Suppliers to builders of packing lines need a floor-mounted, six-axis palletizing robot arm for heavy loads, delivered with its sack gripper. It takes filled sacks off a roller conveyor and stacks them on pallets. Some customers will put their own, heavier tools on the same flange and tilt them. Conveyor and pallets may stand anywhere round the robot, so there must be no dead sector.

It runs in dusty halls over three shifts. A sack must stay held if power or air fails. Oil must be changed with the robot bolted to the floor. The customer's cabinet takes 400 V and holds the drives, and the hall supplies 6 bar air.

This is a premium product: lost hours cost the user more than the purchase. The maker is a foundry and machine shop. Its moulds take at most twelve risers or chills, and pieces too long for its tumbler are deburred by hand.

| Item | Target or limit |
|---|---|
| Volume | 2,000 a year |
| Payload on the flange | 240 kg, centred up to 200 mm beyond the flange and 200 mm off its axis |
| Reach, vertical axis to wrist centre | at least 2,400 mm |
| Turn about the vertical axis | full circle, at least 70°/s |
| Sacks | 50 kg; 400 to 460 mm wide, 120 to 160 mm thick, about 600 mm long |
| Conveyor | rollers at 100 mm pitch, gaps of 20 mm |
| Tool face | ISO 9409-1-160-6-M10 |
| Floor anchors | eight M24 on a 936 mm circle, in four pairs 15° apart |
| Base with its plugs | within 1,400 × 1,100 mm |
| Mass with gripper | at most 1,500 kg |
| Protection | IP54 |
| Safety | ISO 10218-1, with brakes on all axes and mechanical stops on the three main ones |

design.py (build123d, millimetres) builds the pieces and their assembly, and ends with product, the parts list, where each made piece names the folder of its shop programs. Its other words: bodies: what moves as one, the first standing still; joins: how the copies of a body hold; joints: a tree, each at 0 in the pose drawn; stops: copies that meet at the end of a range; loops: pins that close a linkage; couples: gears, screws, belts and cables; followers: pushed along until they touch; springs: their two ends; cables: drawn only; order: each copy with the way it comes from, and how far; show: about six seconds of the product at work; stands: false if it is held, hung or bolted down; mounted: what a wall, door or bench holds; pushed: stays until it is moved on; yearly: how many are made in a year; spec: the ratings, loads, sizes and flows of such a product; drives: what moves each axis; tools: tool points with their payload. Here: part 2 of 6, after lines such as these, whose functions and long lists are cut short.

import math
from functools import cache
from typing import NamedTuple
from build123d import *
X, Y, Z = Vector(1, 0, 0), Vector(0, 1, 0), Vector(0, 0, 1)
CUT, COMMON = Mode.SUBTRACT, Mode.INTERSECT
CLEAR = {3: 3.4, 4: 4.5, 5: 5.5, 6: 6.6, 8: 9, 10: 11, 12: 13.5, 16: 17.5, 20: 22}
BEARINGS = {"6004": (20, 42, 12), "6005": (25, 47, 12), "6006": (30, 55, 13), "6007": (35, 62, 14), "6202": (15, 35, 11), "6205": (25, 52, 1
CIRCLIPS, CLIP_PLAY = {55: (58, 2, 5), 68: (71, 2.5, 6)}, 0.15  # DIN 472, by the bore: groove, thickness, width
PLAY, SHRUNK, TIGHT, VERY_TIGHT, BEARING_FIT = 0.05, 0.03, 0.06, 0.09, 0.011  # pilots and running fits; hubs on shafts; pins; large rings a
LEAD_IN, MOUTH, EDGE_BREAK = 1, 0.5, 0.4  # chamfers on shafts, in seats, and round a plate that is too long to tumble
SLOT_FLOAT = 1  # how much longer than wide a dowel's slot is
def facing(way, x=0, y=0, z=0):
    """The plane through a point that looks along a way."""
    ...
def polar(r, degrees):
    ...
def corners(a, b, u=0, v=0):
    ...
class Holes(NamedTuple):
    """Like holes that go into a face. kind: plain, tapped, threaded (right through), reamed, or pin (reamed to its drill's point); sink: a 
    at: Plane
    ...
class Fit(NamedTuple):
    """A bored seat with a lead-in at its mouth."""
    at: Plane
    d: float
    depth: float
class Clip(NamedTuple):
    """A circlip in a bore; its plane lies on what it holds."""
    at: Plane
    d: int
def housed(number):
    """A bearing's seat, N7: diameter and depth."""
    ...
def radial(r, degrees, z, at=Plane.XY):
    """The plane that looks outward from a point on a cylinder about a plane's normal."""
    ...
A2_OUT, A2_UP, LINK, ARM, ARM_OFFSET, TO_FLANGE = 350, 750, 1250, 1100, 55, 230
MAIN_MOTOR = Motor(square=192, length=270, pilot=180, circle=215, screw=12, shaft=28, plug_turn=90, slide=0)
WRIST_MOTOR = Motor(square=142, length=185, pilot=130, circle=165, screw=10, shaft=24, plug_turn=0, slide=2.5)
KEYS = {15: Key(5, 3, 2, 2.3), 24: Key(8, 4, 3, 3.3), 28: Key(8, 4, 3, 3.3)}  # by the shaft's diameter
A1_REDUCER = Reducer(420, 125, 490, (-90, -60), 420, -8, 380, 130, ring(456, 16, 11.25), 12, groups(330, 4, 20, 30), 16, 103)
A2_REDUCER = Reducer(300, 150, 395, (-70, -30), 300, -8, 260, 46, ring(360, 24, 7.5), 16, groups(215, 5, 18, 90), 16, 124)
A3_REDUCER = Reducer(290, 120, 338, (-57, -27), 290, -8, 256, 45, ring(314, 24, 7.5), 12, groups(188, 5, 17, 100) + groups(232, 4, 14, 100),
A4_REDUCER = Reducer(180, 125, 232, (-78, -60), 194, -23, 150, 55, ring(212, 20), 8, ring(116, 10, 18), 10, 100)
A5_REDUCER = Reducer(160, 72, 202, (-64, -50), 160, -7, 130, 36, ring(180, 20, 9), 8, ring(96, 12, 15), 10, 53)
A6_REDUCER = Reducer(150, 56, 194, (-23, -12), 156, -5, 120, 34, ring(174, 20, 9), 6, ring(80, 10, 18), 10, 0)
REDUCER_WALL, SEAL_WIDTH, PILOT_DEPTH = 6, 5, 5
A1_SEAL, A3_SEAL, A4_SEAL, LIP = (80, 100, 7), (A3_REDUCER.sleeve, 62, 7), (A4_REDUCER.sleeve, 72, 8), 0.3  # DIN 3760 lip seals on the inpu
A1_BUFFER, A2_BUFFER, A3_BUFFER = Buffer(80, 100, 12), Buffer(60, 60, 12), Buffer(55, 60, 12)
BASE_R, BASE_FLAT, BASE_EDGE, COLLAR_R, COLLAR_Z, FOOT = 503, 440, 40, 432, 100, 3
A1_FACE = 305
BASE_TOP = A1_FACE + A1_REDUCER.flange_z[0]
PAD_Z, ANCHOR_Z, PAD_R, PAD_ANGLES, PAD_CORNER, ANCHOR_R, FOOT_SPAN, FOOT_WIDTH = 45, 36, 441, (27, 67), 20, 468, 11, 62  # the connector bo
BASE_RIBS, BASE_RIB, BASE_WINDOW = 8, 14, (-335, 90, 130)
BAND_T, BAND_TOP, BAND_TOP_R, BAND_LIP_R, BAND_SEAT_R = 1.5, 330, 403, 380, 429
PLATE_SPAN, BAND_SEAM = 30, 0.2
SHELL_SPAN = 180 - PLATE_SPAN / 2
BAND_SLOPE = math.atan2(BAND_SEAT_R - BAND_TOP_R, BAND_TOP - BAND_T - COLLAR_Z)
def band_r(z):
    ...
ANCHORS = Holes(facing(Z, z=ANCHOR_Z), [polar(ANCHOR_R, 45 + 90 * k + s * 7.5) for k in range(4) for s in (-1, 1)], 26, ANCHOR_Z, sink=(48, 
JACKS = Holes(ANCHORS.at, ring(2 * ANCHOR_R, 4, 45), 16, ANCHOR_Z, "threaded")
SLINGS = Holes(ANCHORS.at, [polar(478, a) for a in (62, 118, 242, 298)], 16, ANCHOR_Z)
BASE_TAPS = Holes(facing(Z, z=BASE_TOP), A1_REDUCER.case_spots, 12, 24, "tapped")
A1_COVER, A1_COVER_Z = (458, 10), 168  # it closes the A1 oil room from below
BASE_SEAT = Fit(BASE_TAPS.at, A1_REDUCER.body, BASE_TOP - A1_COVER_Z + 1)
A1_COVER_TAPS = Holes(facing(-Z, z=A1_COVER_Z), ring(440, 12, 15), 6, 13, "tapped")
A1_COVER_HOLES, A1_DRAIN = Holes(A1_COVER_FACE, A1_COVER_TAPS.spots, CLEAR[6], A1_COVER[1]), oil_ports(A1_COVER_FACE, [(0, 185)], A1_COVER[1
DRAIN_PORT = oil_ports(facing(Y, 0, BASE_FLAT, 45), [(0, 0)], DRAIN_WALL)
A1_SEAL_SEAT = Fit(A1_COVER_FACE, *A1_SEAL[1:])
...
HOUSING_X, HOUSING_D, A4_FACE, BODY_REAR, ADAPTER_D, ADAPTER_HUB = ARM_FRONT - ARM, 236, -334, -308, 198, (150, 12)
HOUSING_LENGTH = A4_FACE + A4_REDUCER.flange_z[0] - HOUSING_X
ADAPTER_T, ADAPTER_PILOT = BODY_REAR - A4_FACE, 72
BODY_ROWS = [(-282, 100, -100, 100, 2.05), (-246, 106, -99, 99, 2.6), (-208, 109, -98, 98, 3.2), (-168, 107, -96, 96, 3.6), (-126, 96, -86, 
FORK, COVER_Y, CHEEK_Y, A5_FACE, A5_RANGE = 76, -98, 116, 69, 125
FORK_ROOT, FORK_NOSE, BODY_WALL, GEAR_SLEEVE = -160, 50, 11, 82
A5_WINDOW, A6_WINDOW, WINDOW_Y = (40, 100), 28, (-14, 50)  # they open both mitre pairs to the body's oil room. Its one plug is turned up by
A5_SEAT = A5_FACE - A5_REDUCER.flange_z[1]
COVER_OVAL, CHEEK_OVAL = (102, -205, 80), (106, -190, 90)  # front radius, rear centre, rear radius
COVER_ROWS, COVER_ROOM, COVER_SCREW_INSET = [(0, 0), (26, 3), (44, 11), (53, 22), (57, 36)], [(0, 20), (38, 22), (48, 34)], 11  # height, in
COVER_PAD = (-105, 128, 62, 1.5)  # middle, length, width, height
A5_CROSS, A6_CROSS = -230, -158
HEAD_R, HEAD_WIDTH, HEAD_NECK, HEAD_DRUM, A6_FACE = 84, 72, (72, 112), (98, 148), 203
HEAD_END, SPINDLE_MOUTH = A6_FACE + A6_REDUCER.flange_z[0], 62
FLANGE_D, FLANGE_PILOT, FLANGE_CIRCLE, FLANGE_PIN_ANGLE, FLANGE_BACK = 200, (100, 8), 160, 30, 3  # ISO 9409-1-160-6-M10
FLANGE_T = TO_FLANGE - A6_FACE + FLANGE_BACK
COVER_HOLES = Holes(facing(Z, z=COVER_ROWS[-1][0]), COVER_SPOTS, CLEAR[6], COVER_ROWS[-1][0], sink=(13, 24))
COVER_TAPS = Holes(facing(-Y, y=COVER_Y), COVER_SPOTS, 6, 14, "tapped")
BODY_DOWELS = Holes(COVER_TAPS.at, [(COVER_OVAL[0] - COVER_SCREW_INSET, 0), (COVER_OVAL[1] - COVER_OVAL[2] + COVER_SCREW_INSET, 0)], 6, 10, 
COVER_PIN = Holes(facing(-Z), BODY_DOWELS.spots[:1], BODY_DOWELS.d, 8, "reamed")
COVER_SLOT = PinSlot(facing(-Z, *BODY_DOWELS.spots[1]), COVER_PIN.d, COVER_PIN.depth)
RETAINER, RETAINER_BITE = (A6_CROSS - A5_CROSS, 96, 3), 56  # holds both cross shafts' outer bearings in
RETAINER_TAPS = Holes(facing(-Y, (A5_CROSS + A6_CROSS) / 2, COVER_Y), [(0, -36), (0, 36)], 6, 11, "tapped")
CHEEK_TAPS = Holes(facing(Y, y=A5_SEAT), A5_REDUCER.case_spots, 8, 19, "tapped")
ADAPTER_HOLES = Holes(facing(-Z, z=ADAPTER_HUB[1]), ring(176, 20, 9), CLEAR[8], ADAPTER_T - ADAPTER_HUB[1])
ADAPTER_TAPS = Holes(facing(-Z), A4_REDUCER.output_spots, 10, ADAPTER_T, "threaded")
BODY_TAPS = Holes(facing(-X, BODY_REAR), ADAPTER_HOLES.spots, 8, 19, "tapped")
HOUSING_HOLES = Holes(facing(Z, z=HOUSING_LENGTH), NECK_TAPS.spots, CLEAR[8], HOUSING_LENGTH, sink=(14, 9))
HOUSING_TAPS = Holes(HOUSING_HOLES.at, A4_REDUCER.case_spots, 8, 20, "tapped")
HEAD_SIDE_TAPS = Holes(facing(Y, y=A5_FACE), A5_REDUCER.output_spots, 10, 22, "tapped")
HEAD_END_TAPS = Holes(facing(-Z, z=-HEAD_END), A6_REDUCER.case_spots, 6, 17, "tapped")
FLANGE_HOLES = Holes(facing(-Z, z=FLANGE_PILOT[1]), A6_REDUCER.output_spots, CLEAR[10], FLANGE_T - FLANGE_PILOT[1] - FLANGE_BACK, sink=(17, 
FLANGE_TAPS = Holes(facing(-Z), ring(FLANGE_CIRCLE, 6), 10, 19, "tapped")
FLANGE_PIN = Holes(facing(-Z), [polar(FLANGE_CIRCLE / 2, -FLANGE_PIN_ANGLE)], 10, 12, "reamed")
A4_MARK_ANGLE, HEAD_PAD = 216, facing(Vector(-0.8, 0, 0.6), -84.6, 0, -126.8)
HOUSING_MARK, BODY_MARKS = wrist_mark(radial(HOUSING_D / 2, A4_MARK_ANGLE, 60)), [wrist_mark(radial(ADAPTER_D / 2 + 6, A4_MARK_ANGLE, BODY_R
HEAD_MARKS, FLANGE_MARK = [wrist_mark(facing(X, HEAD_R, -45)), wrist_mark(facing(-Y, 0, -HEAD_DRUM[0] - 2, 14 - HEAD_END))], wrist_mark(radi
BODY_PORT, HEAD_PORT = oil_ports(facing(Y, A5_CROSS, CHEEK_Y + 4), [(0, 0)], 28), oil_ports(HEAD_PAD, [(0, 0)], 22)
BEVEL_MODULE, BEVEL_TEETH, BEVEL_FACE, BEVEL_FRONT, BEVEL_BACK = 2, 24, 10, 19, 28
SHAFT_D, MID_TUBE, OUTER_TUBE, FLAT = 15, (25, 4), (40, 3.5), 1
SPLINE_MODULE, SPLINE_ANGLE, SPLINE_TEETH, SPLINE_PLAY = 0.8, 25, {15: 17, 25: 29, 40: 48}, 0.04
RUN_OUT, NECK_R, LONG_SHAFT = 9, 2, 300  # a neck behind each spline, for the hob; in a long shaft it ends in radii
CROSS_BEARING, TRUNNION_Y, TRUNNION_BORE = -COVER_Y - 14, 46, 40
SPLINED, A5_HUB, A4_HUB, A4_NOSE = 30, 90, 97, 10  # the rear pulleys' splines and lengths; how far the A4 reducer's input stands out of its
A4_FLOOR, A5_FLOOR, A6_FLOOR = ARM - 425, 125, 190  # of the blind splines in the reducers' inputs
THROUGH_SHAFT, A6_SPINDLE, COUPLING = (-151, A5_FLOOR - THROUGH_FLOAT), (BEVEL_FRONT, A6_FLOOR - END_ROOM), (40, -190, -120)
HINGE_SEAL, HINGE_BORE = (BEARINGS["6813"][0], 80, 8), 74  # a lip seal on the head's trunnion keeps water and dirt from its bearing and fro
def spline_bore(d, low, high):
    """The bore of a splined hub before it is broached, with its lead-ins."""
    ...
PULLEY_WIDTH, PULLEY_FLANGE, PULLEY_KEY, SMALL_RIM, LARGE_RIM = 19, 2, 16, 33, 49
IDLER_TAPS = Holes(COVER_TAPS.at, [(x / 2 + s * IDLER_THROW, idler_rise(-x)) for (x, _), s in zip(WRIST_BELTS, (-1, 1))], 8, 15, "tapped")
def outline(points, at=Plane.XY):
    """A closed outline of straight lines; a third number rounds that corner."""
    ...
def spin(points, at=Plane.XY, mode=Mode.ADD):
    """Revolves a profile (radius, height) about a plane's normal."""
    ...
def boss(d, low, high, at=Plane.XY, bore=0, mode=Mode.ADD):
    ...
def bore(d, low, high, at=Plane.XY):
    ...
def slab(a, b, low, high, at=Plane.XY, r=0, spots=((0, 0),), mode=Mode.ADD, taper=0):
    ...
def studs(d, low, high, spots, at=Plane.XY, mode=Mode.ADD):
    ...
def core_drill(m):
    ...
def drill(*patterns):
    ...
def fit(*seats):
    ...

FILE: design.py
def pin_slot(slot):
    with BuildSketch(slot.at) as sketch:
        SlotCenterToCenter(SLOT_FLOAT, slot.d)
    extrude(sketch.sketch, slot.depth, dir=-slot.at.z_dir, mode=CUT)


def clip_grooves(*clips):
    for at, d in clips:
        groove, thick, _ = CIRCLIPS[d]
        bore(groove, PLAY - CLIP_PLAY, thick + PLAY, at)


def abutment():
    """The block that carries both A3 buffers."""
    end, feet = facing(-Y, y=ABUTMENT_Y[0]), [taps.at for taps in A3_BUFFERS]
    upper, lower = ([(p.X, p.Z, r) for out, back, r in ABUTMENT for p in [foot.from_local_coords((out, 0, -back))]] for foot in feet)
    extrude(outline(upper + lower[::-1], end), length_of(ABUTMENT_Y), dir=Y)
    middle = ((feet[0].origin + feet[1].origin) / 2).project_to_plane(end)
    slab(*ABUTMENT_POCKET[:2], -ABUTMENT_POCKET[2], 0, Plane(origin=middle, x_dir=middle - end.origin, z_dir=end.z_dir), r=10, mode=CUT)


def flatted_bore(d, low, high):
    """A bore for a shaft with a flat toward +x."""
    with BuildSketch(Plane.XY.offset(low)) as sketch:
        Circle(d / 2)
        with Locations((d - FLAT, 0)):
            Rectangle(d, d, mode=CUT)
    extrude(sketch.sketch, high - low, mode=CUT)


def keyway(d, low, high):
    reach = d / 2 + KEYS[d].way
    slab(reach, KEYS[d].width, low, high, spots=[(reach / 2, 0)], mode=CUT)


def keyseats(d, *spans):
    for low, high in spans:
        with BuildSketch(facing(X, d / 2 - KEYS[d].sunk, 0, (low + high) / 2)) as sketch:
            SlotOverall(high - low, KEYS[d].width, rotation=90)
        extrude(sketch.sketch, d, dir=X, mode=CUT)


def flats(d, *spans):
    for low, high in spans:
        slab(d, d, low, high, spots=[(d - FLAT, 0)], mode=CUT)


def oval(front, centre, rear, at, inset=0):
    """Two circles on the x axis and their tangents."""
    front, rear = front - inset, rear - inset
    turn = math.degrees(math.acos((rear - front) / -centre))
    (a, b), (c, d) = polar(front, turn), polar(rear, turn)
    with BuildSketch(at) as sketch:
        with BuildLine():
            ThreePointArc((a, -b), (front, 0), (a, b))
            Line((a, b), (centre + c, d))
            ThreePointArc((centre + c, d), (centre - rear, 0), (centre + c, -d))
            Line((centre + c, -d), (a, -b))
        make_face()
    return sketch.sketch


def flowing(rows, wall=0, mode=Mode.ADD):
    """A loft along x through rows (x, half width, bottom, top, fullness): 2 is an ellipse, 7 nearly square."""
    sections = []
    for x, half, bottom, top, n in rows:
        turns = [k * math.pi / 14 for k in range(29)]
        reach = [(abs(math.cos(t)) ** n + abs(math.sin(t)) ** n) ** (-1 / n) for t in turns]
        points = [Vector(x, (half - wall) * r * math.sin(t), (top + bottom) / 2 - ((top - bottom) / 2 - wall) * r * math.cos(t)) for t, r in zip(turns, reach)]
        ways = [Y * points[1].Y, -Y * points[13].Y]
        sections.append(Face(Wire([Edge.make_spline(side, ends, parameters=list(range(15)), scale=False) for side, ends in ((points[:15], ways), (points[14:], ways[::-1]))])))
    loft(sections, mode=mode)


def pilot_d(d):
    """A pilot's play grows with its size."""
    return d - PLAY * math.ceil(d / 150)


def cup(outside, inside, length, edge=LEAD_IN):
    """The profile of a plain sleeve with its lead-in chamfers."""
    return [(inside / 2, 0), (outside / 2 - edge, 0), (outside / 2, edge), (outside / 2, length - edge), (outside / 2 - edge, length), (inside / 2, length)]


# Base

def sector(inner, outer, start, end, z):
    with BuildSketch(Plane.XY.offset(z)) as sketch:
        with BuildLine():
            ThreePointArc(polar(inner, start), polar(inner, (start + end) / 2), polar(inner, end))
            Polyline(polar(inner, end), polar(outer, end), polar(outer * 1.2, (start + end) / 2), polar(outer, start), polar(inner, start))
        make_face()
        fillet(sketch.vertices().sort_by_distance((0, 0, 0))[:2], PAD_CORNER)
    return sketch.sketch


def arc_bar(inner, outer, half, high):
    """A flat piece of a ring, half its span to each side of +x."""
    with BuildSketch() as sketch:
        with BuildLine():
            for r in (inner, outer):
                CenterArc((0, 0), r, -half, 2 * half)
            for s in (-1, 1):
                Line(polar(inner, s * half), polar(outer, s * half))
        make_face()
    extrude(sketch.sketch, high, dir=Z)


def stop_post(taps):
    """The wall behind an A1 buffer, from the reducer's ring to the band, and its two buttresses."""
    side, low, edge = Plane(origin=(*tuple(taps.at.origin)[:2], 0), x_dir=-taps.at.z_dir, z_dir=Z.cross(taps.at.z_dir)), COLLAR_Z - 10, lambda z: band_r(z) - 4
    with BuildPart(mode=Mode.PRIVATE) as post:
        extrude(outline([(POST_WALL - 1, low), (POST_FOOT, low), (POST_FOOT, 135), (POST_WALL - 1, POST_TOP - 4)], side), 130, both=True)
        spin([(POST_R, low), (edge(low), low), (edge(POST_TOP), POST_TOP), (POST_R, POST_TOP)], mode=COMMON)
        spin([(POST_R + POST_RIB, low), (edge(low) - POST_RIB, low), (edge(POST_TOP) - POST_RIB, POST_TOP), (POST_R + POST_RIB, POST_TOP)], mode=CUT)
        with BuildPart():
            extrude(outline([(0, low), (POST_WALL, low), (POST_WALL, POST_TOP), (0, POST_TOP)], side), 160, both=True)
            spin([(254, low), (edge(low), low), (edge(POST_TOP), POST_TOP), (POST_R, POST_TOP), (POST_R, BASE_TOP - 8, 4), (254, BASE_TOP - 8)], mode=COMMON)
    return post.part


@cache
def base_casting(stock=0):
    seat, lip = A1_REDUCER.body / 2 - stock, COLLAR_Z + 28
    with BuildPart() as part:
        add([stop_post(taps) for taps in A1_BUFFERS])
        spin([(0, 80), (440, 80), (440, 100), (412, 100), (250, 177), (0, 177)], mode=CUT)
        spin([(425, FOOT), (BASE_R, FOOT), (BASE_R - 1, BASE_EDGE, 4), (COLLAR_R + 1, 68, 8), (COLLAR_R, COLLAR_Z), (BAND_SEAT_R, COLLAR_Z), (band_r(lip), lip), (409, lip), (407, 112, 6),
              (258, 183, 10), (258, BASE_TOP + stock), (seat + stock / 2, BASE_TOP + stock), (seat, 170), (250, 170, 10), (412, 93, 10)])
        boss(A1_COVER[0] + 2, A1_COVER_Z - stock, 172, bore=2 * seat)
        slab(3 * BASE_R, 2 * BASE_FLAT, FOOT, 2 * BASE_TOP, mode=COMMON, taper=1)
        for k in range(BASE_RIBS):
            with BuildPart(mode=Mode.PRIVATE) as rib:
                loft([outline(corners(190, t, 325, 0), Plane.XY.offset(z)) for t, z in ((BASE_RIB - 3, 60), (BASE_RIB + 2, 180))])
                extrude(outline([(232, 175), (250, 178), (419, 99), (419, 62), (380, 62), (240, 150)], Plane.XZ), BASE_RIB, both=True, mode=COMMON)
            add(Rot(0, 0, 360 * (k + 0.5) / BASE_RIBS) * rib.part)
        studs(DRAIN_BOSS, -BASE_DRAINS.depth, 0, BASE_DRAINS.spots, BASE_DRAINS.at)
        studs(DRAIN_SUMP[0], 0, DRAIN_SUMP[1], BASE_DRAINS.spots, BASE_DRAINS.at, CUT)
        for start, end in [(a + 180 * k, b + 180 * k) for k in (0, 1) for a, b in (PAD_ANGLES, (180 - PAD_ANGLES[1], 180 - PAD_ANGLES[0]))]:
            loft([sector(PAD_R, 520, start, end, ANCHOR_Z), sector(PAD_R - 7, 520, start - 3, end + 3, 75)], mode=CUT)
        loft([outline(corners(120, w, BOX_FRONT + dx - 60, 0), Plane.XY.offset(z)) for w, dx, z in ((470, 1, PAD_Z), (480, 3, 75))], mode=CUT)
        slab(44, 220, 30, PAD_Z, r=8, spots=[(BOX_FRONT - 28, 0)], taper=3)
        slab(*BASE_WINDOW[1:], 100, 200, r=30, spots=[(BASE_WINDOW[0], 0)], mode=CUT, taper=-2)
        for k in range(4):
            with BuildSketch(Plane.XY.offset(FOOT)) as foot:
                SlotArc(Edge.make_three_point_arc(*[polar(ANCHOR_R - 2, 45 + 90 * k + s * FOOT_SPAN) for s in (-1, 0, 1)]), FOOT_WIDTH)
            extrude(foot.sketch, FOOT + stock, dir=-Z, taper=3)
    return part.part


def make_base():
    with BuildPart() as part:
        add(base_casting())
        fit(BASE_SEAT)
        drill(ANCHORS, JACKS, SLINGS, BASE_TAPS, BASE_DRAINS, BOX_TAPS, A1_COVER_TAPS, A1_MARK, DRAIN_PORT, *A1_BUFFERS, *BAND_TAPS)
    return part.part


def make_a1_cover():
    with BuildPart() as part:
        boss(A1_COVER[0], 0, A1_COVER[1], bore=A1_SEAL[1] - 10)
        fit(A1_SEAL_SEAT)
        drill(A1_COVER_HOLES, A1_DRAIN)
    return part.part


def make_drag_ring():
    (inside, outside, thick), (reach, half) = DRAG_RING, DRAG_NOSE
    with BuildPart() as part:
        with BuildSketch() as sketch:
            with Locations((-DRAG_SHIFT, 0)):
                Circle(outside / 2)
            with Locations((-reach / 2, 0)):
                RectangleRounded(reach, 2 * half, 4)
            fillet([v for v in sketch.vertices() if abs((Vector(v) + X * DRAG_SHIFT).length - outside / 2) < PLAY and v.X < 0], 6)
            Circle(inside / 2, mode=CUT)
        extrude(amount=thick)
    return part.part


def make_drag_block():
    with BuildPart() as part:
        slab(2 * DRAG_NOSE[1], DRAG_BLOCK[1], 0, DRAG_BLOCK[0], facing(X))
    return part.part


def band_sheet(middle, span):
    (c, s), start = polar(BAND_T, math.degrees(BAND_SLOPE)), Vector(*polar(1, middle - (span - BAND_SEAM) / 2))
    section = [(BAND_SEAT_R, COLLAR_Z), (BAND_SEAT_R + c, COLLAR_Z + s), (band_r(BAND_TOP) + c, BAND_TOP + s), (band_r(BAND_TOP), BAND_TOP)]
    revolve(outline(section, Plane(origin=(0, 0, 0), x_dir=start, z_dir=start.cross(Z))), Axis.Z, span - BAND_SEAM)


def make_band():
    with BuildPart() as part:
        band_sheet(0, SHELL_SPAN)
        drill(*BAND_HOLES)
    return part.part


def make_band_lip():
    with BuildPart() as part:
        arc_bar(BAND_LIP_R, band_r(BAND_TOP), (SHELL_SPAN - BAND_SEAM) / 2, BAND_T)
        drill(LIP_HOLE)
    return part.part


def make_band_plate():
    with BuildPart() as part:
        band_sheet(180, PLATE_SPAN)
        drill(*PLATE_HOLES, *CABLE_HOLES)
    return part.part


def ring_section():
    points = [(RING_R - RING_WALL, RING_Z[0]), (RING_R, RING_Z[0])]
    for k in range(1, RING_RIBS):
        z = RING_Z[0] + k * RIB_PITCH
        points += [(RING_R, z - RING_GROOVE[0]), (RING_R - RING_GROOVE[1], z - RING_GROOVE[0]), (RING_R - RING_GROOVE[1], z), (RING_R, z)]
    return points + [(RING_R, RING_Z[1]), (RING_R - RING_LIP[0], RING_Z[1]), (RING_R - RING_LIP[0], RING_Z[1] - RING_LIP[1]), (RING_R - RING_WALL, RING_Z[1] - RING_LIP[1])]


RING_HOLES = Holes(facing(Z, z=RING_Z[1]), [polar(RING_SCREW_R, a) for a in RING_FIXINGS], CLEAR[6], RING_LIP[1])


CAM_TAPS = [Holes(radial(RING_R - RING_GROOVE[1], a + s * CAM_SCREW, z), [(0, 0)], 4, RING_WALL - RING_GROOVE[1] + 0.1, "threaded") for a, z in zip(CAM_ANGLES, TRACKS) for s in (-1, 1)]
CAM_HOLES = [Holes(radial(RING_R + CAM_FOOT, s * CAM_SCREW, CAM_T / 2), [(0, 0)], CLEAR[4], CAM_FOOT + 0.1) for s in (-1, 1)]
SEAM_ANGLE = (RING_SPAN + 180) / 2
SEAM_HOLES = [Holes(radial(RING_R, a, z), [(0, 0)], CLEAR[4], RING_WALL + 0.1) for a in (SEAM_ANGLE + TIE_SCREW - 180, SEAM_ANGLE - TIE_SCREW) for z in TIE_Z]
TIE_TAPS = [Holes(radial(RING_R - RING_WALL, s * TIE_SCREW, RING_TIE[1] / 2), [(0, 0)], 4, RING_TIE[0] + 0.1, "threaded") for s in (-1, 1)]
RING_BLOCK_HOLE = Holes(facing(Z, z=RIM_Z[0] - RING_Z[1]), [(0, 0)], CLEAR[6], RIM_Z[0] - RING_Z[1])


def make_cam_ring():
    with BuildPart() as part:
        revolve(outline(ring_section(), Plane.XZ), Axis.Z, RING_SPAN)
        drill(RING_HOLES, *CAM_TAPS, *SEAM_HOLES)
    return part.part


def make_ring_tie():
    with BuildPart() as part:
        arc_bar(RING_R - RING_WALL - RING_TIE[0], RING_R - RING_WALL, TIE_SPAN, RING_TIE[1])
        drill(*TIE_TAPS)
    return part.part


def make_range_cam():
    (top, ramp, end), foot = CAM_SPANS, RING_R + CAM_FOOT
    with BuildPart() as part:
        with BuildSketch():
            with BuildLine():
                CenterArc((0, 0), RING_R, -end, 2 * end)
                CenterArc((0, 0), RING_R + CAM_RISE, -top, 2 * top)
                for s in (-1, 1):
                    Line(polar(RING_R + CAM_RISE, s * top), polar(foot, s * ramp))
                    CenterArc((0, 0), foot, s * ramp, s * (end - ramp))
                    Line(polar(foot, s * end), polar(RING_R, s * end))
            make_face()
        extrude(amount=CAM_T, dir=Z)
        drill(*CAM_HOLES)
    return part.part


def make_ring_block():
    with BuildPart() as part:
        slab(*RING_BLOCK, 0, RING_BLOCK_HOLE.depth)
        drill(RING_BLOCK_HOLE)
    return part.part


GAUGE_GUARD, GAUGE_GUARD_T = [(-40, -24, 4), (-24, -40, 4), (22, 6, 4), (14, 20), (20, 72, 8), (62, 82, 3), (58, 98, 3), (2, 88, 14), (-8, 10, 6)], 6


def make_gauge_guard():
    with BuildPart() as part:
        extrude(outline(GAUGE_GUARD), GAUGE_GUARD_T, dir=Z)
        studs(CLEAR[8], 0, GAUGE_GUARD_T, GUARD_TAPS.spots, mode=CUT)
    return part.part


# Column

def column_body(wall=0):
    """The upright body, or with a wall the room in it."""
    on_bell = lambda a: Vector(A2_OUT, A2_UP) + Vector(*polar(BELL_R - wall, a))
    with BuildPart() as part:
        with BuildSketch(facing(-Y, y=NEAR_WALL + wall)):
            with BuildLine():
                Polyline((-425 + wall, 622), (-425 + wall, RIM_Z[1] - 30 * bool(wall)), (400 - 2.6 * wall, RIM_Z[1] - 30 * bool(wall)), on_bell(-30))
                ThreePointArc(on_bell(-30), on_bell(50), on_bell(130))
                back = [(x, z - wall) for x, z in COLUMN_BACK]
                Spline(on_bell(130), *back, tangents=[polar(1, 220), (-1, 0)])
                RadiusArc(back[-1], (-425 + wall, 622), -(106 - wall))
            make_face()
        extrude(amount=-420)
        with BuildSketch(Plane.YZ):
            with BuildLine():
                far = [(y - wall, z) for y, z in COLUMN_FAR]
                Spline(*far)
                Polyline(far[-1], (-100, far[-1][1]), (-100, far[0][1]), far[0])
            make_face()
        extrude(amount=700, both=True, mode=COMMON)
        fillet([e for e in part.edges() if e.bounding_box().min.Y > 100 and e.bounding_box().max.Z > 500], 36 - wall)
        spin([(0, RIM_Z[1] - 40), (400 - wall, RIM_Z[1] - 40), (424 - wall, 368, 60), (500 - wall, 440, 100), (720 - wall, 700), (720 - wall, 1100), (0, 1100)], mode=COMMON)
    return part.part

@cache
def column_casting(stock=0):
    a2, pot = facing(Y, A2_OUT, 0, A2_UP), A2_REDUCER.body
    floor = [(RIM_R, RIM_Z[0]), (RIM_R, RIM_Z[1], 6), (350, RIM_Z[1], 30), (318, FLOOR_Z, 30), (0, FLOOR_Z)]
    with BuildPart() as part:
        add(column_body())
        add(column_body(COLUMN_WALL), mode=CUT)
        with BuildSketch(facing(-Y, y=NEAR_WALL + COLUMN_WALL + 2)):  # the trough is open above
            with BuildLine():
                Spline(*FAR_WALL_TOP)
                Polyline(FAR_WALL_TOP[-1], (FAR_WALL_TOP[-1][0], 1000), (FAR_WALL_TOP[0][0], 1000), FAR_WALL_TOP[0])
            make_face()
        extrude(amount=-420, mode=CUT)
        with BuildPart():  # back of the bell
            with BuildSketch(facing(-Y, y=NEAR_WALL + 2)):
                with BuildLine():
                    ThreePointArc(*[Vector(A2_OUT, A2_UP) + Vector(*polar(BELL_R - inset, a)) for inset, a in ((10, 122), (23, 165), (26, 198))])
                trace(line_width=COLUMN_WALL)
            extrude(amount=-400)
            add(column_body(COLUMN_WALL / 2), mode=COMMON)
        tail = Vector(*WINDOW_TAIL[:2]) - Vector(A2_OUT, A2_UP)
        extrude(oval(WINDOW_R, -tail.length, WINDOW_TAIL[2], Plane(origin=(A2_OUT, 70, A2_UP), x_dir=(-tail.X, 0, -tail.Y), z_dir=Y)), 300, mode=CUT)
        spin([(0, RIM_Z[0]), *floor])
        with BuildSketch(facing(-Y, y=BRACKET_Y + 4)):  # shelf under the counterbalancer
            with BuildLine():
                Spline((-128, 512), (-60, 440), (20, 378), (110, 350))
                Polyline((110, 350), (-130, 350), (-270, 394), (-440, 403), (-424, 512), (-128, 512))
            make_face()
        extrude(amount=BRACKET_Y + 4 - NEAR_WALL - 2)
        loft([outline([(BRACKET_Y + 20, 600), (BRACKET_Y + 20, z, r), (NEAR_WALL - 3, z, r), (NEAR_WALL - 3, 600)], facing(X, x)) for x, z, r in CRADLE], mode=CUT)
        extrude(outline([*SHELF_OUTLINE[:3], *[(x, z + stock) for x, z in SHELF_OUTLINE[2:] if stock], SHELF_OUTLINE[3]], facing(-Y, y=BRACKET_Y - BRACKET_T)), BRACKET_T + 22, dir=Y)
        slab(SHELF_PAD, SHELF_PAD + 6, -10, 0, SHELF_TAPS.at, r=16, spots=SHELF_TAPS.spots)
        spin([(199, 290), (405, 290), (405, RIM_Z[0]), (346, RIM_Z[0] + 3, 20), (312, FLOOR_Z - 15, 20), (199, FLOOR_Z - 15, 10)], mode=CUT)
        boss(410, A1_FACE - PILOT_DEPTH - stock, FLOOR_Z - 10)
        slab(MAIN_MOTOR.square + 6, MAIN_MOTOR.square + 6, FLOOR_Z - 25, FLOOR_Z + 1, r=20, spots=[(0, A1_OFFSET)])
        slab(A1_PAD, A1_PAD, FLOOR_Z, A1_MOTOR_Z + stock, r=32, spots=[(0, A1_OFFSET)])
        boss(104, FLOOR_Z - 5, A1_MOTOR_Z)
        bore(A1_REDUCER.output - 2 * stock, 280, A1_FACE - stock)
        spin([(0, 280), (147, 280), (145, CHAMBER_Z, 8), (0, CHAMBER_Z)], mode=CUT)  # gear chamber
        boss(STOP_BOSS, STOP_PIN_SEAT_Z - FLOOR_Z + 8, 0, STOP_PIN_SEAT.at)
        slab(STOP_PIN_R - 195, STOP_WEB, A1_FACE, FLOOR_Z - 8, spots=[((STOP_PIN_R + 195) / 2, 0)])
        bore(STOP_PIN[0] - 6, 3 - STOP_PIN_SEAT.depth, 1, STOP_PIN_SEAT.at)
        studs(68, 280, 420, [(0, A1_OFFSET)], mode=CUT)
        spin([(0, 300), (TUBE_D / 2 - 3, 300), (TUBE_D / 2 - 3, A1_MOTOR_Z - 4), (TUBE_D / 2 + 1, A1_MOTOR_Z), (0, A1_MOTOR_Z)], mode=CUT)
        spin([(0, A2_SEAT - stock), (204, A2_SEAT - stock), (204, NEAR_WALL + 5), (199, RING_SEAT_Y + 2), (164, RING_SEAT_Y + 2), (162, A2_MOTOR_Y - 4, 8), (135, A2_MOTOR_Y - 4), (135, A2_MOTOR_Y + stock), (0, A2_MOTOR_Y + stock)], a2)
        spin([(0, -100), (pot / 2 - stock, -100), (pot / 2 - stock, A2_SEAT + 20), (pot / 2 + 3, A2_SEAT + 20), (pot / 2 + 2, 20, 4), (60, 20), (60, 100), (0, 100)], a2, CUT)
        trunnion = facing(Y, TRUNNION.X, TRUNNION.Y + TRUNNION_SPAN + 2, TRUNNION.Z)
        spin([(0, -stock), (54, -stock), (54, 3), (60, 22), (70, 30), (62, TRUNNION_BOSS, 5), (0, TRUNNION_BOSS)], trunnion)
        bore(TRUNNION_PIN[0] - 2 * stock, -10, 60, trunnion)
        for x, z, d in GLANDS:
            slab(d + 36, d + 36, -24, 0, facing(-Y, x, GLAND_PAD, z), r=8)
            bore(d, -40, 10, facing(-Y, x, GLAND_PAD, z))
        for x in {x for x, z in FORK_BOSSES}:
            slab(56, 190, -28, 0, facing(Y, x, 336, 533), r=27)
        for taps, d, deep in ((A2_GAUGE, 40, 45), (GUARD_TAPS, 42, 30), (A1_GAUGE, 40, 25)):
            studs(d, -deep, 0, taps.spots, taps.at)
        for taps, s in zip(A2_BUFFERS, (1, -1)):
            block = Plane(origin=taps.at.origin - Y * A2_BUFFER.d / 2, x_dir=-taps.at.z_dir, z_dir=Y * s)
            extrude(outline(A2_BLOCK, block), NEAR_WALL + 4 - block.origin.Y, dir=Y)
    return part.part


def make_column():
    with BuildPart() as part:
        add(column_casting())
        fit(A1_PILOT, TUBE_SEAT, A1_MOTOR_PILOT, A2_MOTOR_PILOT, A2_CASE_SEAT, TRUNNION_SEAT, STOP_PIN_SEAT)
        clip_grooves(TRUNNION_CLIPS[0])
        drill(COLUMN_TAPS, A1_MOTOR_TAPS, A2_MOTOR_TAPS, A2_RING, RING_TAPS, SHELF_HOLES, SHELF_PINS, SHELF_TAPS, FLOOR_DRAINS, COLUMN_EARTH, WALL_TIES, FORK_TAPS, A1_GAUGE, A2_GAUGE, GUARD_TAPS,
              GUTTER_DRAINS, A1_FILLER, A2_PORTS, *A2_BUFFERS, *GLAND_TAPS)
    return part.part


BRACKET_FACE = facing(-Y, y=BRACKET_Y)
BRACKET_SEAT = Fit(facing(Y, TRUNNION.X, BRACKET_Y, TRUNNION.Z), TRUNNION_PIN[0], BRACKET_T + 0.5)


@cache
def bracket_casting():
    with BuildPart() as part:
        extrude(outline(BRACKET_OUTLINE, BRACKET_FACE), BRACKET_T, dir=-Y, taper=2)
        fillet([e for e in part.edges().group_by(Axis.Y)[0] if e.center().Z > SHELF_Z[1]], 4)
        extrude(outline(BRACKET_RECESS, BRACKET_FACE.offset(BRACKET_T)), BRACKET_POCKET, dir=Y, taper=20, mode=CUT)
    return part.part


def make_bracket():
    with BuildPart() as part:
        add(bracket_casting())
        split(bisect_by=SHELF_PINS.at)
        fit(BRACKET_SEAT)
        clip_grooves(TRUNNION_CLIPS[1])
        drill(BRACKET_TAPS, BRACKET_PIN, BRACKET_SLING)
        pin_slot(BRACKET_SLOT)
    return part.part


# Link arm

def link_outline(side, wall=0):
    head, lug = side["head"] - wall, side["lug"]
    on_head = lambda a: Vector(0, LINK) + Vector(*polar(head, a))
    on_lug = lambda a: Vector(*LUG) + Vector(*polar(lug, a))
    rear, front = [(x + wall, z) for x, z in side["rear"]], [(x - wall, z + wall * (z < 0)) for x, z in side["front"]]
    with BuildSketch(facing(-Y, y=side["y"])) as sketch:
        with BuildLine():
            if wall:
                Spline((-85, 60), *rear[1:], on_head(192), tangents=[(0, 1), polar(1, 102)])
                Polyline(front[-1], (-85, front[-1][1]), (-85, 60))
            else:
                ThreePointArc(on_lug(275), on_lug(215), on_lug(155))
                Spline(on_lug(155), *rear, on_head(192), tangents=[polar(1, 65), polar(1, 102)])
                Line(front[-1], on_lug(275))
            ThreePointArc(on_head(192), on_head(90), on_head(-12))
            Spline(on_head(-12), *front, tangents=[polar(1, 258), (0, -1)])
        make_face()
    return sketch.sketch


def link_body(wall=0):
    """The bowed shank, or with a wall the room in it."""
    outer, inner = [(y + wall, z) for y, z in LINK_OUTER_FACE], [(y - wall, z) for y, z in LINK_INNER_FACE]
    with BuildPart() as part:
        loft([link_outline(LINK_INNER, wall), link_outline(LINK_OUTER, wall)], ruled=True)
        with BuildSketch(Plane.YZ):
            with BuildLine():
                Spline(*outer)
                Spline(*inner)
                Line(outer[0], inner[0])
                Line(outer[-1], inner[-1])
            make_face()
        extrude(amount=300, both=True, mode=COMMON)
        if wall:
            slab(400, 600, LINK - RECESS_R + 45, LINK + 200, spots=[(0, -300)], mode=CUT)
        else:
            fillet([e for e in part.edges() if e.bounding_box().max.Y < -225 and e.bounding_box().size.Z > 50], LINK_EDGE)
            fillet([e for e in part.edges() if e.bounding_box().min.Y > -225 and e.bounding_box().size.Z > 50], LINK_EDGE / 2)
    return part.part


@cache
def link_casting(stock=0):
    a2, a3, pin = facing(Y), facing(Y, z=LINK), facing(-Y, LUG[0], 0, LUG[1])
    with BuildPart() as part:
        add(link_body())
        with BuildPart(mode=CUT):
            add(link_body(LINK_WALL))
            studs(A3_STRIKER_PAD[0], -A3_FACE, -A3_STRIKER_PAD[1], [(A3_STOP_R, 0)], A3_STRIKER_AT, CUT)
        with BuildSketch(facing(-Y, y=HUB_Y + 10)):
            with BuildLine():
                ThreePointArc(*ARCH)
                Polyline(ARCH[-1], (ARCH[-1][0], -150), (ARCH[0][0] - 50, -150), ARCH[0])
            make_face()
        extrude(amount=300, mode=CUT)
        spin([(0, HUB_DISH), (HUB_R - 34, HUB_DISH, 12), (HUB_R - 22, HUB_Y, 4), (HUB_R - 2, HUB_Y, 8), (HUB_R, A2_FACE - 3), (149, A2_FACE - 3), (149, A2_FACE + PILOT_DEPTH + stock), (0, A2_FACE + PILOT_DEPTH + stock)], a2)
        extrude(outline(LUG_ROOM, facing(-Y, y=HUB_DISH - 2)), HUB_DISH - LUG_SLOT[1] - 13, dir=-Y, mode=CUT)
        bore(PIN_D - 9, 158, 240, pin)
        bore(A2_REDUCER.output - 2 * stock, A2_FACE + stock, 0, a2)
        spin([(0, HUB_DISH + 13), (84, HUB_DISH + 13, 10), (87, -100), (0, -100)], a2, CUT)
        striker = Plane(origin=(0, A2_FACE - 58, 0), x_dir=(polar(1, STOP_ANGLE)[0], 0, polar(1, STOP_ANGLE)[1]), z_dir=Y)
        extrude(outline([(170, -90), (200, -70, 20), (STOP_R + 23, -STRIKER[1] / 2 - 1, 4), (STOP_R + 23, STRIKER[1] / 2 + 1, 4), (170, 40)], striker), 50, dir=Y)
        slab(*STRIKER, 40, STRIKER_Y - striker.origin.Y, striker, r=3, spots=[(STOP_R, 0)])
        slab(*A3_STRIKER, -A3_STRIKER_Y, -A3_FACE + 14, A3_STRIKER_AT, r=6, spots=[(A3_STOP_R, 0)])
        slab(76, 36, -A2_MARK.depth, 0, A2_MARK.at, r=17, spots=[(20, 0)])
        boss(30, -22, 0, A3_MARK.at)
        extrude(outline([(-260, -110), (-118, -110), (-118, 30, 60), (-150, 115, 20), (-260, 115)], facing(-Y, y=LUG_SLOT[1])), LUG_SLOT[1] - LUG_SLOT[0], dir=-Y, mode=CUT)
        spin([(0, A3_FACE - 22), (149, A3_FACE - 22), (149, A3_FACE + PILOT_DEPTH + stock), (0, A3_FACE + PILOT_DEPTH + stock)], a3)
        bore(A3_REDUCER.output - 2 * stock, A3_FACE + stock, 0, a3)
        boss(2 * RECESS_R + 8, RECESS_Y - 4, A3_FACE - 10, a3)
        spin([(0, RECESS_Y + 8), (60, RECESS_Y + 8), (63, RECESS_Y + 13), (73, RECESS_Y + 13), (75, RECESS_Y), (131, RECESS_Y), (131, RECESS_Y + 3), (RECESS_R - 1, RECESS_Y + 3), (RECESS_R + 2, -400), (0, -400)], a3, CUT)
        spin([(0, A3_FACE - 14), (66, A3_FACE - 14, 6), (72, -170), (0, -170)], a3, CUT)
        for pad in CLAMP_PADS:
            slab(*CLAMP_PAD, -30, 0, facing(-Y, *pad), r=8)
        slab(INNER_CLAMP[0] + 4, INNER_CLAMP[1] + 2, -32, 0, INNER_CLAMP_TAPS.at, r=8)
        studs(30, -22, 0, LINK_PLUGS, PLUG_TAPS.at)
        for turn in (92, 150):
            studs(30, -A3_FACE + 10, -A3_FACE + 44, [(polar(155, turn)[0], LINK + polar(155, turn)[1])], facing(-Y))
        bore(PIN_SINK, -PIN_Y[0] + stock, 400, pin)
    return part.part


PLUG_PILOTS = Holes(facing(Y, y=-185), [(x, -z) for x, z in LINK_PLUGS], core_drill(10), 50)  # drains


def make_link_arm():
    with BuildPart() as part:
        add(link_casting())
        fit(A2_PILOT, A3_PILOT, PIN_SEAT)
        drill(LINK_TAPS, LINK_HOLES, PLUG_TAPS._replace(kind="threaded", depth=24), PLUG_PILOTS, KEEPER_TAP, A2_MARK, A3_MARK, INNER_CLAMP_TAPS, *CLAMP_TAPS)
    return part.part


# Arm

@cache
def arm_casting(stock=0):
    a3, a4 = facing(Y), facing(X, z=-ARM_OFFSET)
    with BuildPart() as room:
        flowing(ARM_ROWS, ARM_WALL)
        slab(400, 800, ARM_REAR + 26, ARM_FRONT - 30, a4, mode=COMMON)
        spin([(0, -140), (172, -140), (172, -88, 8), (0, -88)], a3, CUT)
        slab(290, 290, -30, 0, facing(Y, y=A3_MOTOR_Y), r=40, mode=CUT)
        slab(240, 50, *WEB_X, a4, mode=CUT)
        boss(132, *WEB_X, a4, mode=CUT)
        for taps, d, deep in ((ARM_SLING, 50, 32), (ARM_PAD_TAPS, 60, 26)):
            boss(d, -deep, 0, taps.at, mode=CUT)
    with BuildPart() as part:
        flowing(ARM_ROWS)
        if stock:
            for face, way in ((part.faces().sort_by(Axis.X)[0], -X), (part.faces().sort_by(Axis.X)[-1], X)):
                extrude(face, stock, dir=way)
        spin([(0, A3_SEAT - stock), (A3_REDUCER.flange / 2, A3_SEAT - stock), (A3_REDUCER.flange / 2, A3_SEAT + 3), (A3_REDUCER.flange / 2 + 2, -75), (150, -40, 20), (0, -40)], a3)
        loft([oval(r, -reach, tip, Plane(origin=(0, y, -8), x_dir=(-1, 0, 0.07), z_dir=-Y)) for r, reach, tip, y in ((158, 395, 48, -70), (150, 330, 34, -108), (128, 215, 20, A3_SEAT + 3))])
        slab(MAIN_MOTOR.square + 8, MAIN_MOTOR.square + 8, -30, stock, facing(Y, y=A3_MOTOR_Y), r=24)
        studs(32, -25, 0, ARM_PLUGS.spots, ARM_PLUGS.at)
        boss(HATCH[2] + 22, -25, stock, facing(Y, HATCH[0], HATCH[1], -ARM_OFFSET))
        slab(70, 70, -40, 0, ARM_PAD_TAPS.at, r=12)
        boss(46, -50, 0, ARM_SLING.at)
        slab(40, 130, -A3_GAUGE_WAY.depth, 0, A3_GAUGE.at, r=19, spots=[(0, -45)])
        abutment()
        add(room.part, mode=CUT)
        spin([(0, -150), (A3_REDUCER.body / 2 - stock, -150), (A3_REDUCER.body / 2 - stock, A3_SEAT + 20), (A3_REDUCER.body / 2 + 2, A3_SEAT + 20), (A3_REDUCER.body / 2 + 2, -58), (0, -58)], a3, CUT)
        bore(110, 70, 150, a3)
        bore(HATCH[2] - 2 * stock, -40, 20, facing(Y, HATCH[0], HATCH[1], -ARM_OFFSET))
        studs(WRIST_MOTOR.pilot - 2 * stock, ARM_REAR - 10, ARM_REAR + 30, [(0, z) for z in WRIST_MOTOR_Z], facing(X), CUT)
        bore(NECK_BORE - 2 * stock, ARM_FRONT - 40, ARM_FRONT + 10, a4)
        bore(WEB_BORE, *WEB_X, a4)
    return part.part


def make_arm():
    with BuildPart() as part:
        add(arm_casting())
        fit(A3_CASE_SEAT, A3_MOTOR_PILOT, *WRIST_MOTOR_PILOTS, NECK_SEAT, HATCH_SEAT, WEB_SEAT)
        drill(ARM_TAPS, A3_MOTOR_TAPS, WRIST_MOTOR_TAPS, ARM_EARTH, NECK_TAPS, WEB_HOLES, ARM_PLUGS._replace(depth=30), ARM_PAD_TAPS, A3_GAUGE, A3_GAUGE_WAY, ARM_SLING, *A3_BUFFERS)
    return part.part


# Wrist

HOUSING_SEAMS, HOUSING_SEAM = (38, 80), (2, 1)
HOUSING_PROFILE = [(80, -8), (pilot_d(NECK_BORE) / 2 - LEAD_IN, -8), (pilot_d(NECK_BORE) / 2, -7), (pilot_d(NECK_BORE) / 2, 0), (HOUSING_D / 2 - 1, 0), (HOUSING_D / 2, 1), (HOUSING_D / 2, HOUSING_LENGTH - 1),
                   (HOUSING_D / 2 - 1, HOUSING_LENGTH), (A4_REDUCER.body / 2 + LEAD_IN, HOUSING_LENGTH), (A4_REDUCER.body / 2, HOUSING_LENGTH - LEAD_IN), (A4_REDUCER.body / 2, 14), (80, 14)]
PILOT_R = ADAPTER_PILOT / 2 - PLAY / 2
ADAPTER_PROFILE = [(22, -4), (PILOT_R - 1, -4), (PILOT_R, -3), (PILOT_R, 0), (ADAPTER_HUB[0] / 2, 0), (ADAPTER_HUB[0] / 2, ADAPTER_HUB[1]), (ADAPTER_D / 2 - 1, ADAPTER_HUB[1]), (ADAPTER_D / 2, ADAPTER_HUB[1] + 1),
                   (ADAPTER_D / 2, ADAPTER_T - 1), (ADAPTER_D / 2 - 1, ADAPTER_T), (PILOT_R, ADAPTER_T), (PILOT_R, ADAPTER_T + 3), (PILOT_R - 1, ADAPTER_T + 4), (22, ADAPTER_T + 4)]
FLANGE_PROFILE = [(FLANGE_PILOT[0] / 2 + 1, 0), (FLANGE_D / 2 - 1, 0), (FLANGE_D / 2, 1), (FLANGE_D / 2, 16), (FLANGE_D / 2 - 4, 20), (FLANGE_D / 2 - 4, FLANGE_T), (A6_REDUCER.output / 2, FLANGE_T),
                  (A6_REDUCER.output / 2, FLANGE_T - FLANGE_BACK), (12.5, FLANGE_T - FLANGE_BACK), (12.5, FLANGE_PILOT[1]), (FLANGE_PILOT[0] / 2, FLANGE_PILOT[1]), (FLANGE_PILOT[0] / 2, 1)]


def make_wrist_housing():
    with BuildPart() as part:
        spin(HOUSING_PROFILE)
        for z in HOUSING_SEAMS:
            boss(HOUSING_D + 2, z, z + HOUSING_SEAM[0], bore=HOUSING_D - 2 * HOUSING_SEAM[1], mode=CUT)
        drill(HOUSING_HOLES, HOUSING_TAPS, HOUSING_MARK)
    return part.part


def make_wrist_adapter():
    with BuildPart() as part:
        spin(ADAPTER_PROFILE)
        drill(ADAPTER_HOLES, ADAPTER_TAPS)
    return part.part


def clear_for_head(wall=0):
    """Cuts the fork, and room for the head at both ends of A5; with a wall, that much more."""
    apex, (u, v) = FORK_ROOT + (FORK_NOSE - wall) / math.sin(math.radians(A5_RANGE)), polar(200, A5_RANGE)
    extrude(outline([(apex, 0, FORK_NOSE), (apex + u, v), (150, v), (150, -v), (apex + u, -v)], facing(-Y)), FORK + wall, both=True, mode=CUT)
    gap = 3 + wall
    for s in (-1, 1):
        spin([(0, HEAD_NECK[1] - gap), (HEAD_NECK[0] + gap, HEAD_NECK[1] - gap), (HEAD_DRUM[0] + gap, HEAD_DRUM[1] - gap), (HEAD_DRUM[0] + gap, 300), (0, 300)], facing(Vector(u, 0, s * v).normalized()), CUT)

@cache
def wrist_body_casting(stock=0):
    near, far, rear = facing(-Y), facing(Y), facing(-X, BODY_REAR)
    seat = BEARINGS["6205"][1] - 2 * stock
    with BuildPart() as room:  # oil room
        flowing(BODY_ROWS, BODY_WALL)
        slab(144, 300, COVER_Y + 20, 200, far, spots=[(BODY_ROWS[0][0] + 73, 0)], mode=COMMON)
        bore(GEAR_SLEEVE, -300, 0, rear)
        studs(GEAR_SLEEVE - 2, -6, 100, [(A5_CROSS, 0), (A6_CROSS, 0)], near, CUT)
        clear_for_head(BODY_WALL)
    with BuildPart() as part:
        flowing(BODY_ROWS)
        boss(ADAPTER_D, BODY_REAR - BODY_ROWS[0][0], stock, rear)
        slab(900, 400, -COVER_Y - 4, 200, near, mode=CUT)
        for shape, at, high in ((COVER_OVAL, near, -COVER_Y + stock), (CHEEK_OVAL, far, CHEEK_Y)):
            with BuildPart(mode=Mode.PRIVATE) as cheek:
                extrude(oval(*shape, at.offset(FORK - 8)), high - FORK + 8, dir=at.z_dir)
                if at is far:
                    fillet(cheek.edges().group_by(Axis.Y)[-1], 5)
            add(cheek.part)
        boss(A5_REDUCER.flange, CHEEK_Y - 5, A5_SEAT + stock, far)
        spin([(0, 80), (44, 80), (42, CHEEK_Y + 4, 3), (0, CHEEK_Y + 4)], facing(Y, A5_CROSS))
        boss(20, -14, 0, BODY_MARKS[0].at)
        clear_for_head()
        add(room.part, mode=CUT)
        slab(*A5_WINDOW, *WINDOW_Y, far, r=12, spots=[(A5_CROSS, 0)], mode=CUT)
        studs(A6_WINDOW, *WINDOW_Y, [(A6_CROSS - 8, 0)], far, CUT)
        slab(76, 30, -40, 10, rear, r=14, spots=[(0, 62), (0, -62)], mode=CUT)
        bore(A5_REDUCER.nose - 2 * stock, FORK - 5, 150, far)
        bore(HINGE_BORE, FORK - 5, 150, near)
        bore(66, BODY_REAR - A5_CROSS + BEVEL_BACK + BEARINGS["6007"][2], 10, rear)
        bore(seat, BODY_REAR - A6_CROSS + 10 + stock, 0, rear)
        studs(seat, 10 + stock, 150, [(A5_CROSS, 0), (A6_CROSS, 0)], near, CUT)
    return part.part


BODY_PILOT, CHEEK_SEAT = Fit(BODY_TAPS.at, ADAPTER_PILOT, PILOT_DEPTH), Fit(CHEEK_TAPS.at, A5_REDUCER.nose, A5_SEAT - FORK + 1)
FEED_SEAT = Fit(facing(-X, A5_CROSS - BEVEL_BACK - BEARINGS["6007"][2]), *housed("6007"))
FEED_CLIP = Clip(facing(-X, A6_CROSS - BEVEL_BACK - BEARINGS["6006"][2]), BEARINGS["6006"][1])  # the gear's thrust goes into it, and a shoulder holds its bearing the other way
FEED_ROOM = Fit(facing(-X, A5_CROSS - BEVEL_BACK), BEARINGS["6205"][1], A6_CROSS - A5_CROSS + BEVEL_BACK - 10)
FEED_WAY = FEED_ROOM._replace(d=BEARINGS["6006"][1] + 2, depth=FEED_CLIP.at.origin.X - FEED_ROOM.at.origin.X - 6)
INNER_FEED_SEAT = Fit(FEED_WAY.at.offset(-FEED_WAY.depth), housed("6006")[0], A6_CROSS - A5_CROSS - FEED_WAY.depth)
CROSS_SEATS = [Fit(facing(-Y, x, COVER_Y), *housed("6007")) for x in (A5_CROSS, A6_CROSS)]
INNER_CROSS_SEATS = [Fit(facing(-Y, x, -CROSS_BEARING), housed("6205")[0], CROSS_BEARING - 10) for x in (A5_CROSS, A6_CROSS)]
HINGE_SEAT = Fit(COVER_TAPS.at, *housed("6813"))
HINGE_SEAL_SEAT = Fit(HINGE_SEAT.at.offset(-HINGE_SEAT.depth), HINGE_SEAL[1], HINGE_SEAL[2] + 1)


def make_wrist_body():
    with BuildPart() as part:
        add(wrist_body_casting())
        fit(BODY_PILOT, FEED_SEAT, FEED_ROOM, FEED_WAY, INNER_FEED_SEAT, *CROSS_SEATS, *INNER_CROSS_SEATS, HINGE_SEAT, HINGE_SEAL_SEAT, CHEEK_SEAT)
        clip_grooves(FEED_CLIP)
        drill(COVER_TAPS, BODY_DOWELS, RETAINER_TAPS, IDLER_TAPS, CHEEK_TAPS, BODY_TAPS, BODY_PORT, *BODY_MARKS)
    return part.part


def make_retainer():
    with BuildPart() as part:
        slab(*RETAINER[:2], 0, RETAINER[2], r=5)
        studs(RETAINER_BITE, 0, RETAINER[2], [(s * RETAINER[0] / 2, 0) for s in (-1, 1)], mode=CUT)
        studs(CLEAR[6], 0, RETAINER[2], RETAINER_TAPS.spots, mode=CUT)
    return part.part


COVER_SEAT = -THROUGH_SHAFT[0] + COVER_Y
COVER_FIT, COVER_RELIEF = Fit(facing(-Z, z=COVER_SEAT - BEARINGS["6202"][2]), *BEARINGS["6202"][1:]), Holes(facing(-Z, z=COVER_SEAT), [(0, 0)], 25, 1)  # H7: the cover slides over its bearing


@cache
def cover_casting(stock=0):
    top = COVER_ROWS[-1][0]
    with BuildPart() as part:
        loft([oval(*COVER_OVAL, Plane.XY.offset(z), inset) for z, inset in COVER_ROWS])
        if stock:
            extrude(oval(*COVER_OVAL, Plane.XY), stock, dir=-Z, taper=3)
        loft([oval(*COVER_OVAL, Plane.XY.offset(z or -5), inset) for z, inset in COVER_ROOM], ruled=True, mode=CUT)
        spin([(0, -5), (SMALL_RIM + 3, -5), (SMALL_RIM + 1.5, 46), (0, 46)], facing(Z, A5_CROSS), CUT)
        spin([(0, COVER_FIT.at.origin.Z - stock), (24, COVER_FIT.at.origin.Z - stock), (26, top - 2), (0, top - 2)])
        spin([(0, top - 1), (17, top - 1), (15, top + 2), (9, top + 2), (8, top), (0, top)])
        for z, mode in ((top, Mode.ADD), (COVER_ROOM[-1][0], CUT)):  # the pad is hollowed from behind, to keep the wall even
            slab(*COVER_PAD[1:3], z - 1, z + COVER_PAD[3], r=5, spots=[(COVER_PAD[0], 0)], taper=20, mode=mode)
    return part.part


def make_wrist_cover():
    with BuildPart() as part:
        add(cover_casting())
        fit(COVER_FIT)
        drill(COVER_RELIEF, COVER_HOLES, COVER_PIN)
        pin_slot(COVER_SLOT)
    return part.part


@cache
def head_casting(stock=0):
    down, across = facing(-Z), facing(Y)
    with BuildPart() as part:
        spin([(0, -HEAD_WIDTH - stock), (55, -HEAD_WIDTH - stock), (55, -HEAD_WIDTH + 3), (HEAD_R, -HEAD_WIDTH + 3, 14), (HEAD_R, HEAD_WIDTH - 3, 6), (75, HEAD_WIDTH - 3), (75, HEAD_WIDTH + stock), (0, HEAD_WIDTH + stock)], across)
        spin([(0, 10), (HEAD_NECK[0] - 12, 10), (HEAD_NECK[0] - 4, HEAD_NECK[1] - 4, 30), (*HEAD_DRUM, 10), (HEAD_DRUM[0], HEAD_END + stock), (0, HEAD_END + stock)], down)
        slab(44, 40, -12, 0, HEAD_PAD, r=16)
        boss(20, -10, 0, HEAD_MARKS[1].at)
        bore(A5_REDUCER.output - 2 * stock, A5_FACE + stock, 100, across)
        floor = A6_FACE - A6_REDUCER.length - 2
        seat = A6_REDUCER.body / 2
        spin([(0, SPINDLE_MOUTH), (48, SPINDLE_MOUTH, 10), (54, 118, 20), (seat + 2, floor - 3), (seat + 2, HEAD_END - 16), (seat - stock, HEAD_END - 16), (seat - stock, 220), (0, 220)], down, CUT)
        bore(BEARINGS["6205"][1] - 2 * stock, 0, 70, down)
        bore(BEARINGS["6205"][1] + 2, -80, 0, across)
        extrude(outline([(-62, -12, 8), (62, -12, 8), (58, 36, 30), (0, 72, 45), (-58, 36, 30)], facing(-Y, y=38)), 38 + BEVEL_BACK - 3, dir=-Y, mode=CUT)  # oil room
        bore(24, 0, 100, across)
    return part.part


A5_PILOT, A6_CASE_SEAT = Fit(facing(Y, y=HEAD_WIDTH), A5_REDUCER.output, HEAD_WIDTH - A5_FACE), Fit(HEAD_END_TAPS.at, A6_REDUCER.body, 17)
HEAD_TRUNNION_SEAT, HOLLOW_SEAT = Fit(facing(-Y, y=-HEAD_WIDTH), BEARINGS["6813"][0], HEAD_WIDTH - TRUNNION_Y), Fit(facing(-Y, y=-TRUNNION_Y), housed("6007")[0], TRUNNION_Y - BEVEL_BACK)
SPINDLE_ROOM, SPINDLE_SEAT = (Fit(facing(-Z, z=-SPINDLE_MOUTH), d, SPINDLE_MOUTH - end) for d, end in ((BEARINGS["6205"][1], 0), (housed("6006")[0], BEVEL_BACK)))
SPINDLE_CLIP = Clip(facing(-Z, z=-BEVEL_BACK - BEARINGS["6006"][2]), BEARINGS["6006"][1])


def make_swivel_head():
    with BuildPart() as part:
        add(head_casting())
        fit(A5_PILOT, A6_CASE_SEAT, HEAD_TRUNNION_SEAT, HOLLOW_SEAT, SPINDLE_ROOM, SPINDLE_SEAT)
        clip_grooves(SPINDLE_CLIP)
        drill(HEAD_SIDE_TAPS, HEAD_END_TAPS, HEAD_PORT, *HEAD_MARKS)
    return part.part


def make_tool_flange():
    with BuildPart() as part:
        spin(FLANGE_PROFILE)
        drill(FLANGE_HOLES, FLANGE_TAPS, FLANGE_PIN, FLANGE_MARK)
    return part.part


# Gears, shafts and pulleys that the maker cuts

def involute_gap(module, teeth, backlash, root=1.25, over=0.0, angle=20):
    """One flank of a tooth gap, from root to tip: (radius, half angle)."""
    pitch, pressure = module * teeth / 2, math.radians(angle)
    base, involute = pitch * math.cos(pressure), lambda a: math.tan(a) - a
    half = lambda r: (math.pi * module / 2 + backlash) / (2 * pitch) - involute(pressure) + involute(math.acos(min(base / r, 1)))
    low, high = pitch - root * module, pitch + module + over
    return [(r, half(r)) for r in (low + (high - low) * k / 4 for k in range(5))]


def toothed_outline(teeth, flank):
    down, up = ([polar(r, 180 / teeth + s * math.degrees(a)) for r, a in flank] for s in (-1, 1))
    with BuildLine() as tooth:
        Spline(*down[::-1])
        Line(down[0], up[0])
        Spline(*up)
        Line(up[-1], polar(flank[-1][0], 540 / teeth - math.degrees(flank[-1][1])))
    return Face(Wire([edge.rotate(Axis.Z, 360 * k / teeth) for k in range(teeth) for edge in tooth.edges()]))


def spur_outline(teeth):
    return toothed_outline(teeth, involute_gap(MODULE, teeth, BACKLASH))


def hub_flank(d, pressed):
    """A hub's spline reaches from inside its bore to 0.15 over the shaft; one that is pressed on has thicker teeth."""
    teeth = SPLINE_TEETH[d]
    return involute_gap(SPLINE_MODULE, teeth, (SPLINE_PLAY + SHRUNK) * pressed, root=0.9, over=d / 2 + 0.15 - SPLINE_MODULE * (teeth / 2 + 1), angle=SPLINE_ANGLE)


def splined_hub(d, low, high, pressed=False):
    spin([(0, low), (0, high), *spline_bore(d, low, high)], mode=CUT)
    extrude(Pos(0, 0, low) * toothed_outline(SPLINE_TEETH[d], hub_flank(d, pressed)), high - low, dir=Z, mode=CUT)


def splines(d, *spans):
    gaps = Face(Wire.make_circle(d), [toothed_outline(SPLINE_TEETH[d], involute_gap(SPLINE_MODULE, SPLINE_TEETH[d], SPLINE_PLAY, over=0.15, angle=SPLINE_ANGLE)).outer_wire()])
    for low, high in spans:
        extrude(Pos(0, 0, low) * gaps, high - low, dir=Z, mode=CUT)


def run_outs(d, spans):
    """The necks behind a shaft's splines: diameter, from, to."""
    return [(SPLINE_MODULE * (SPLINE_TEETH[d] - 2.75), *((low - RUN_OUT, low) if low else (high, high + RUN_OUT))) for low, high in spans]


def make_pinion():
    with BuildPart() as part:
        extrude(spur_outline(PINION_TEETH), PINION_WIDTH, dir=Z)
        bore(MAIN_MOTOR.shaft - SHRUNK, 0, PINION_WIDTH)
        keyway(MAIN_MOTOR.shaft, 0, PINION_WIDTH)
    return part.part


def make_centre_wheel():
    with BuildPart() as part:
        extrude(spur_outline(WHEEL_TEETH), WHEEL_WIDTH, dir=Z)
        bore(WHEEL_BORE, 0, WHEEL_WIDTH)
        bore(A1_REDUCER.sleeve + 2 * PLAY, 0, WHEEL_SEAT)
        drill(WHEEL_HOLES)
    return part.part


def shaft(name):
    d, length, spans, wall, over = SHAFTS[name]
    with BuildPart() as part:
        spin(cup(d + over, wall and d - 2 * wall, length, SHAFT_END))
        if spans:
            splines(d, *spans)
        for neck, low, high in run_outs(d, spans):
            with BuildSketch(Plane.XZ) as section:
                with Locations((neck / 2 + d / 2, (low + high) / 2)):
                    RectangleRounded(d, RUN_OUT + 2 * NECK_R, NECK_R) if length > LONG_SHAFT else Rectangle(d, RUN_OUT)
            revolve(section.sketch, Axis.Z, mode=CUT)
        keyseats(d, *KEYSEATS.get(name, []))
    return part.part


def length_of(ends):
    return ends[1] - ends[0]


def splined_ends(ends, first, last):
    """A length, and the splines for two hubs, each 2 longer than its hub."""
    length = length_of(ends)
    return length, [(0, first + 2)] * bool(first) + [(length - last - 2, length)]


HUB_15, FEED_HUB, HUB_25 = (BEVEL_BACK + BEARINGS[b][2] - BEVEL_FRONT for b in ("6205", "6006", "6007"))
A4_SPLINE, A5_SPLINE, A6_SPLINE = (-A4_REDUCER.length - A4_NOSE, A4_FLOOR - ARM - A4_FACE), (A5_FACE - A5_FLOOR, -4), (4 - A6_REDUCER.length, A6_FLOOR - A6_FACE)  # in the reducers' inputs
SHAFT_END = 0.4
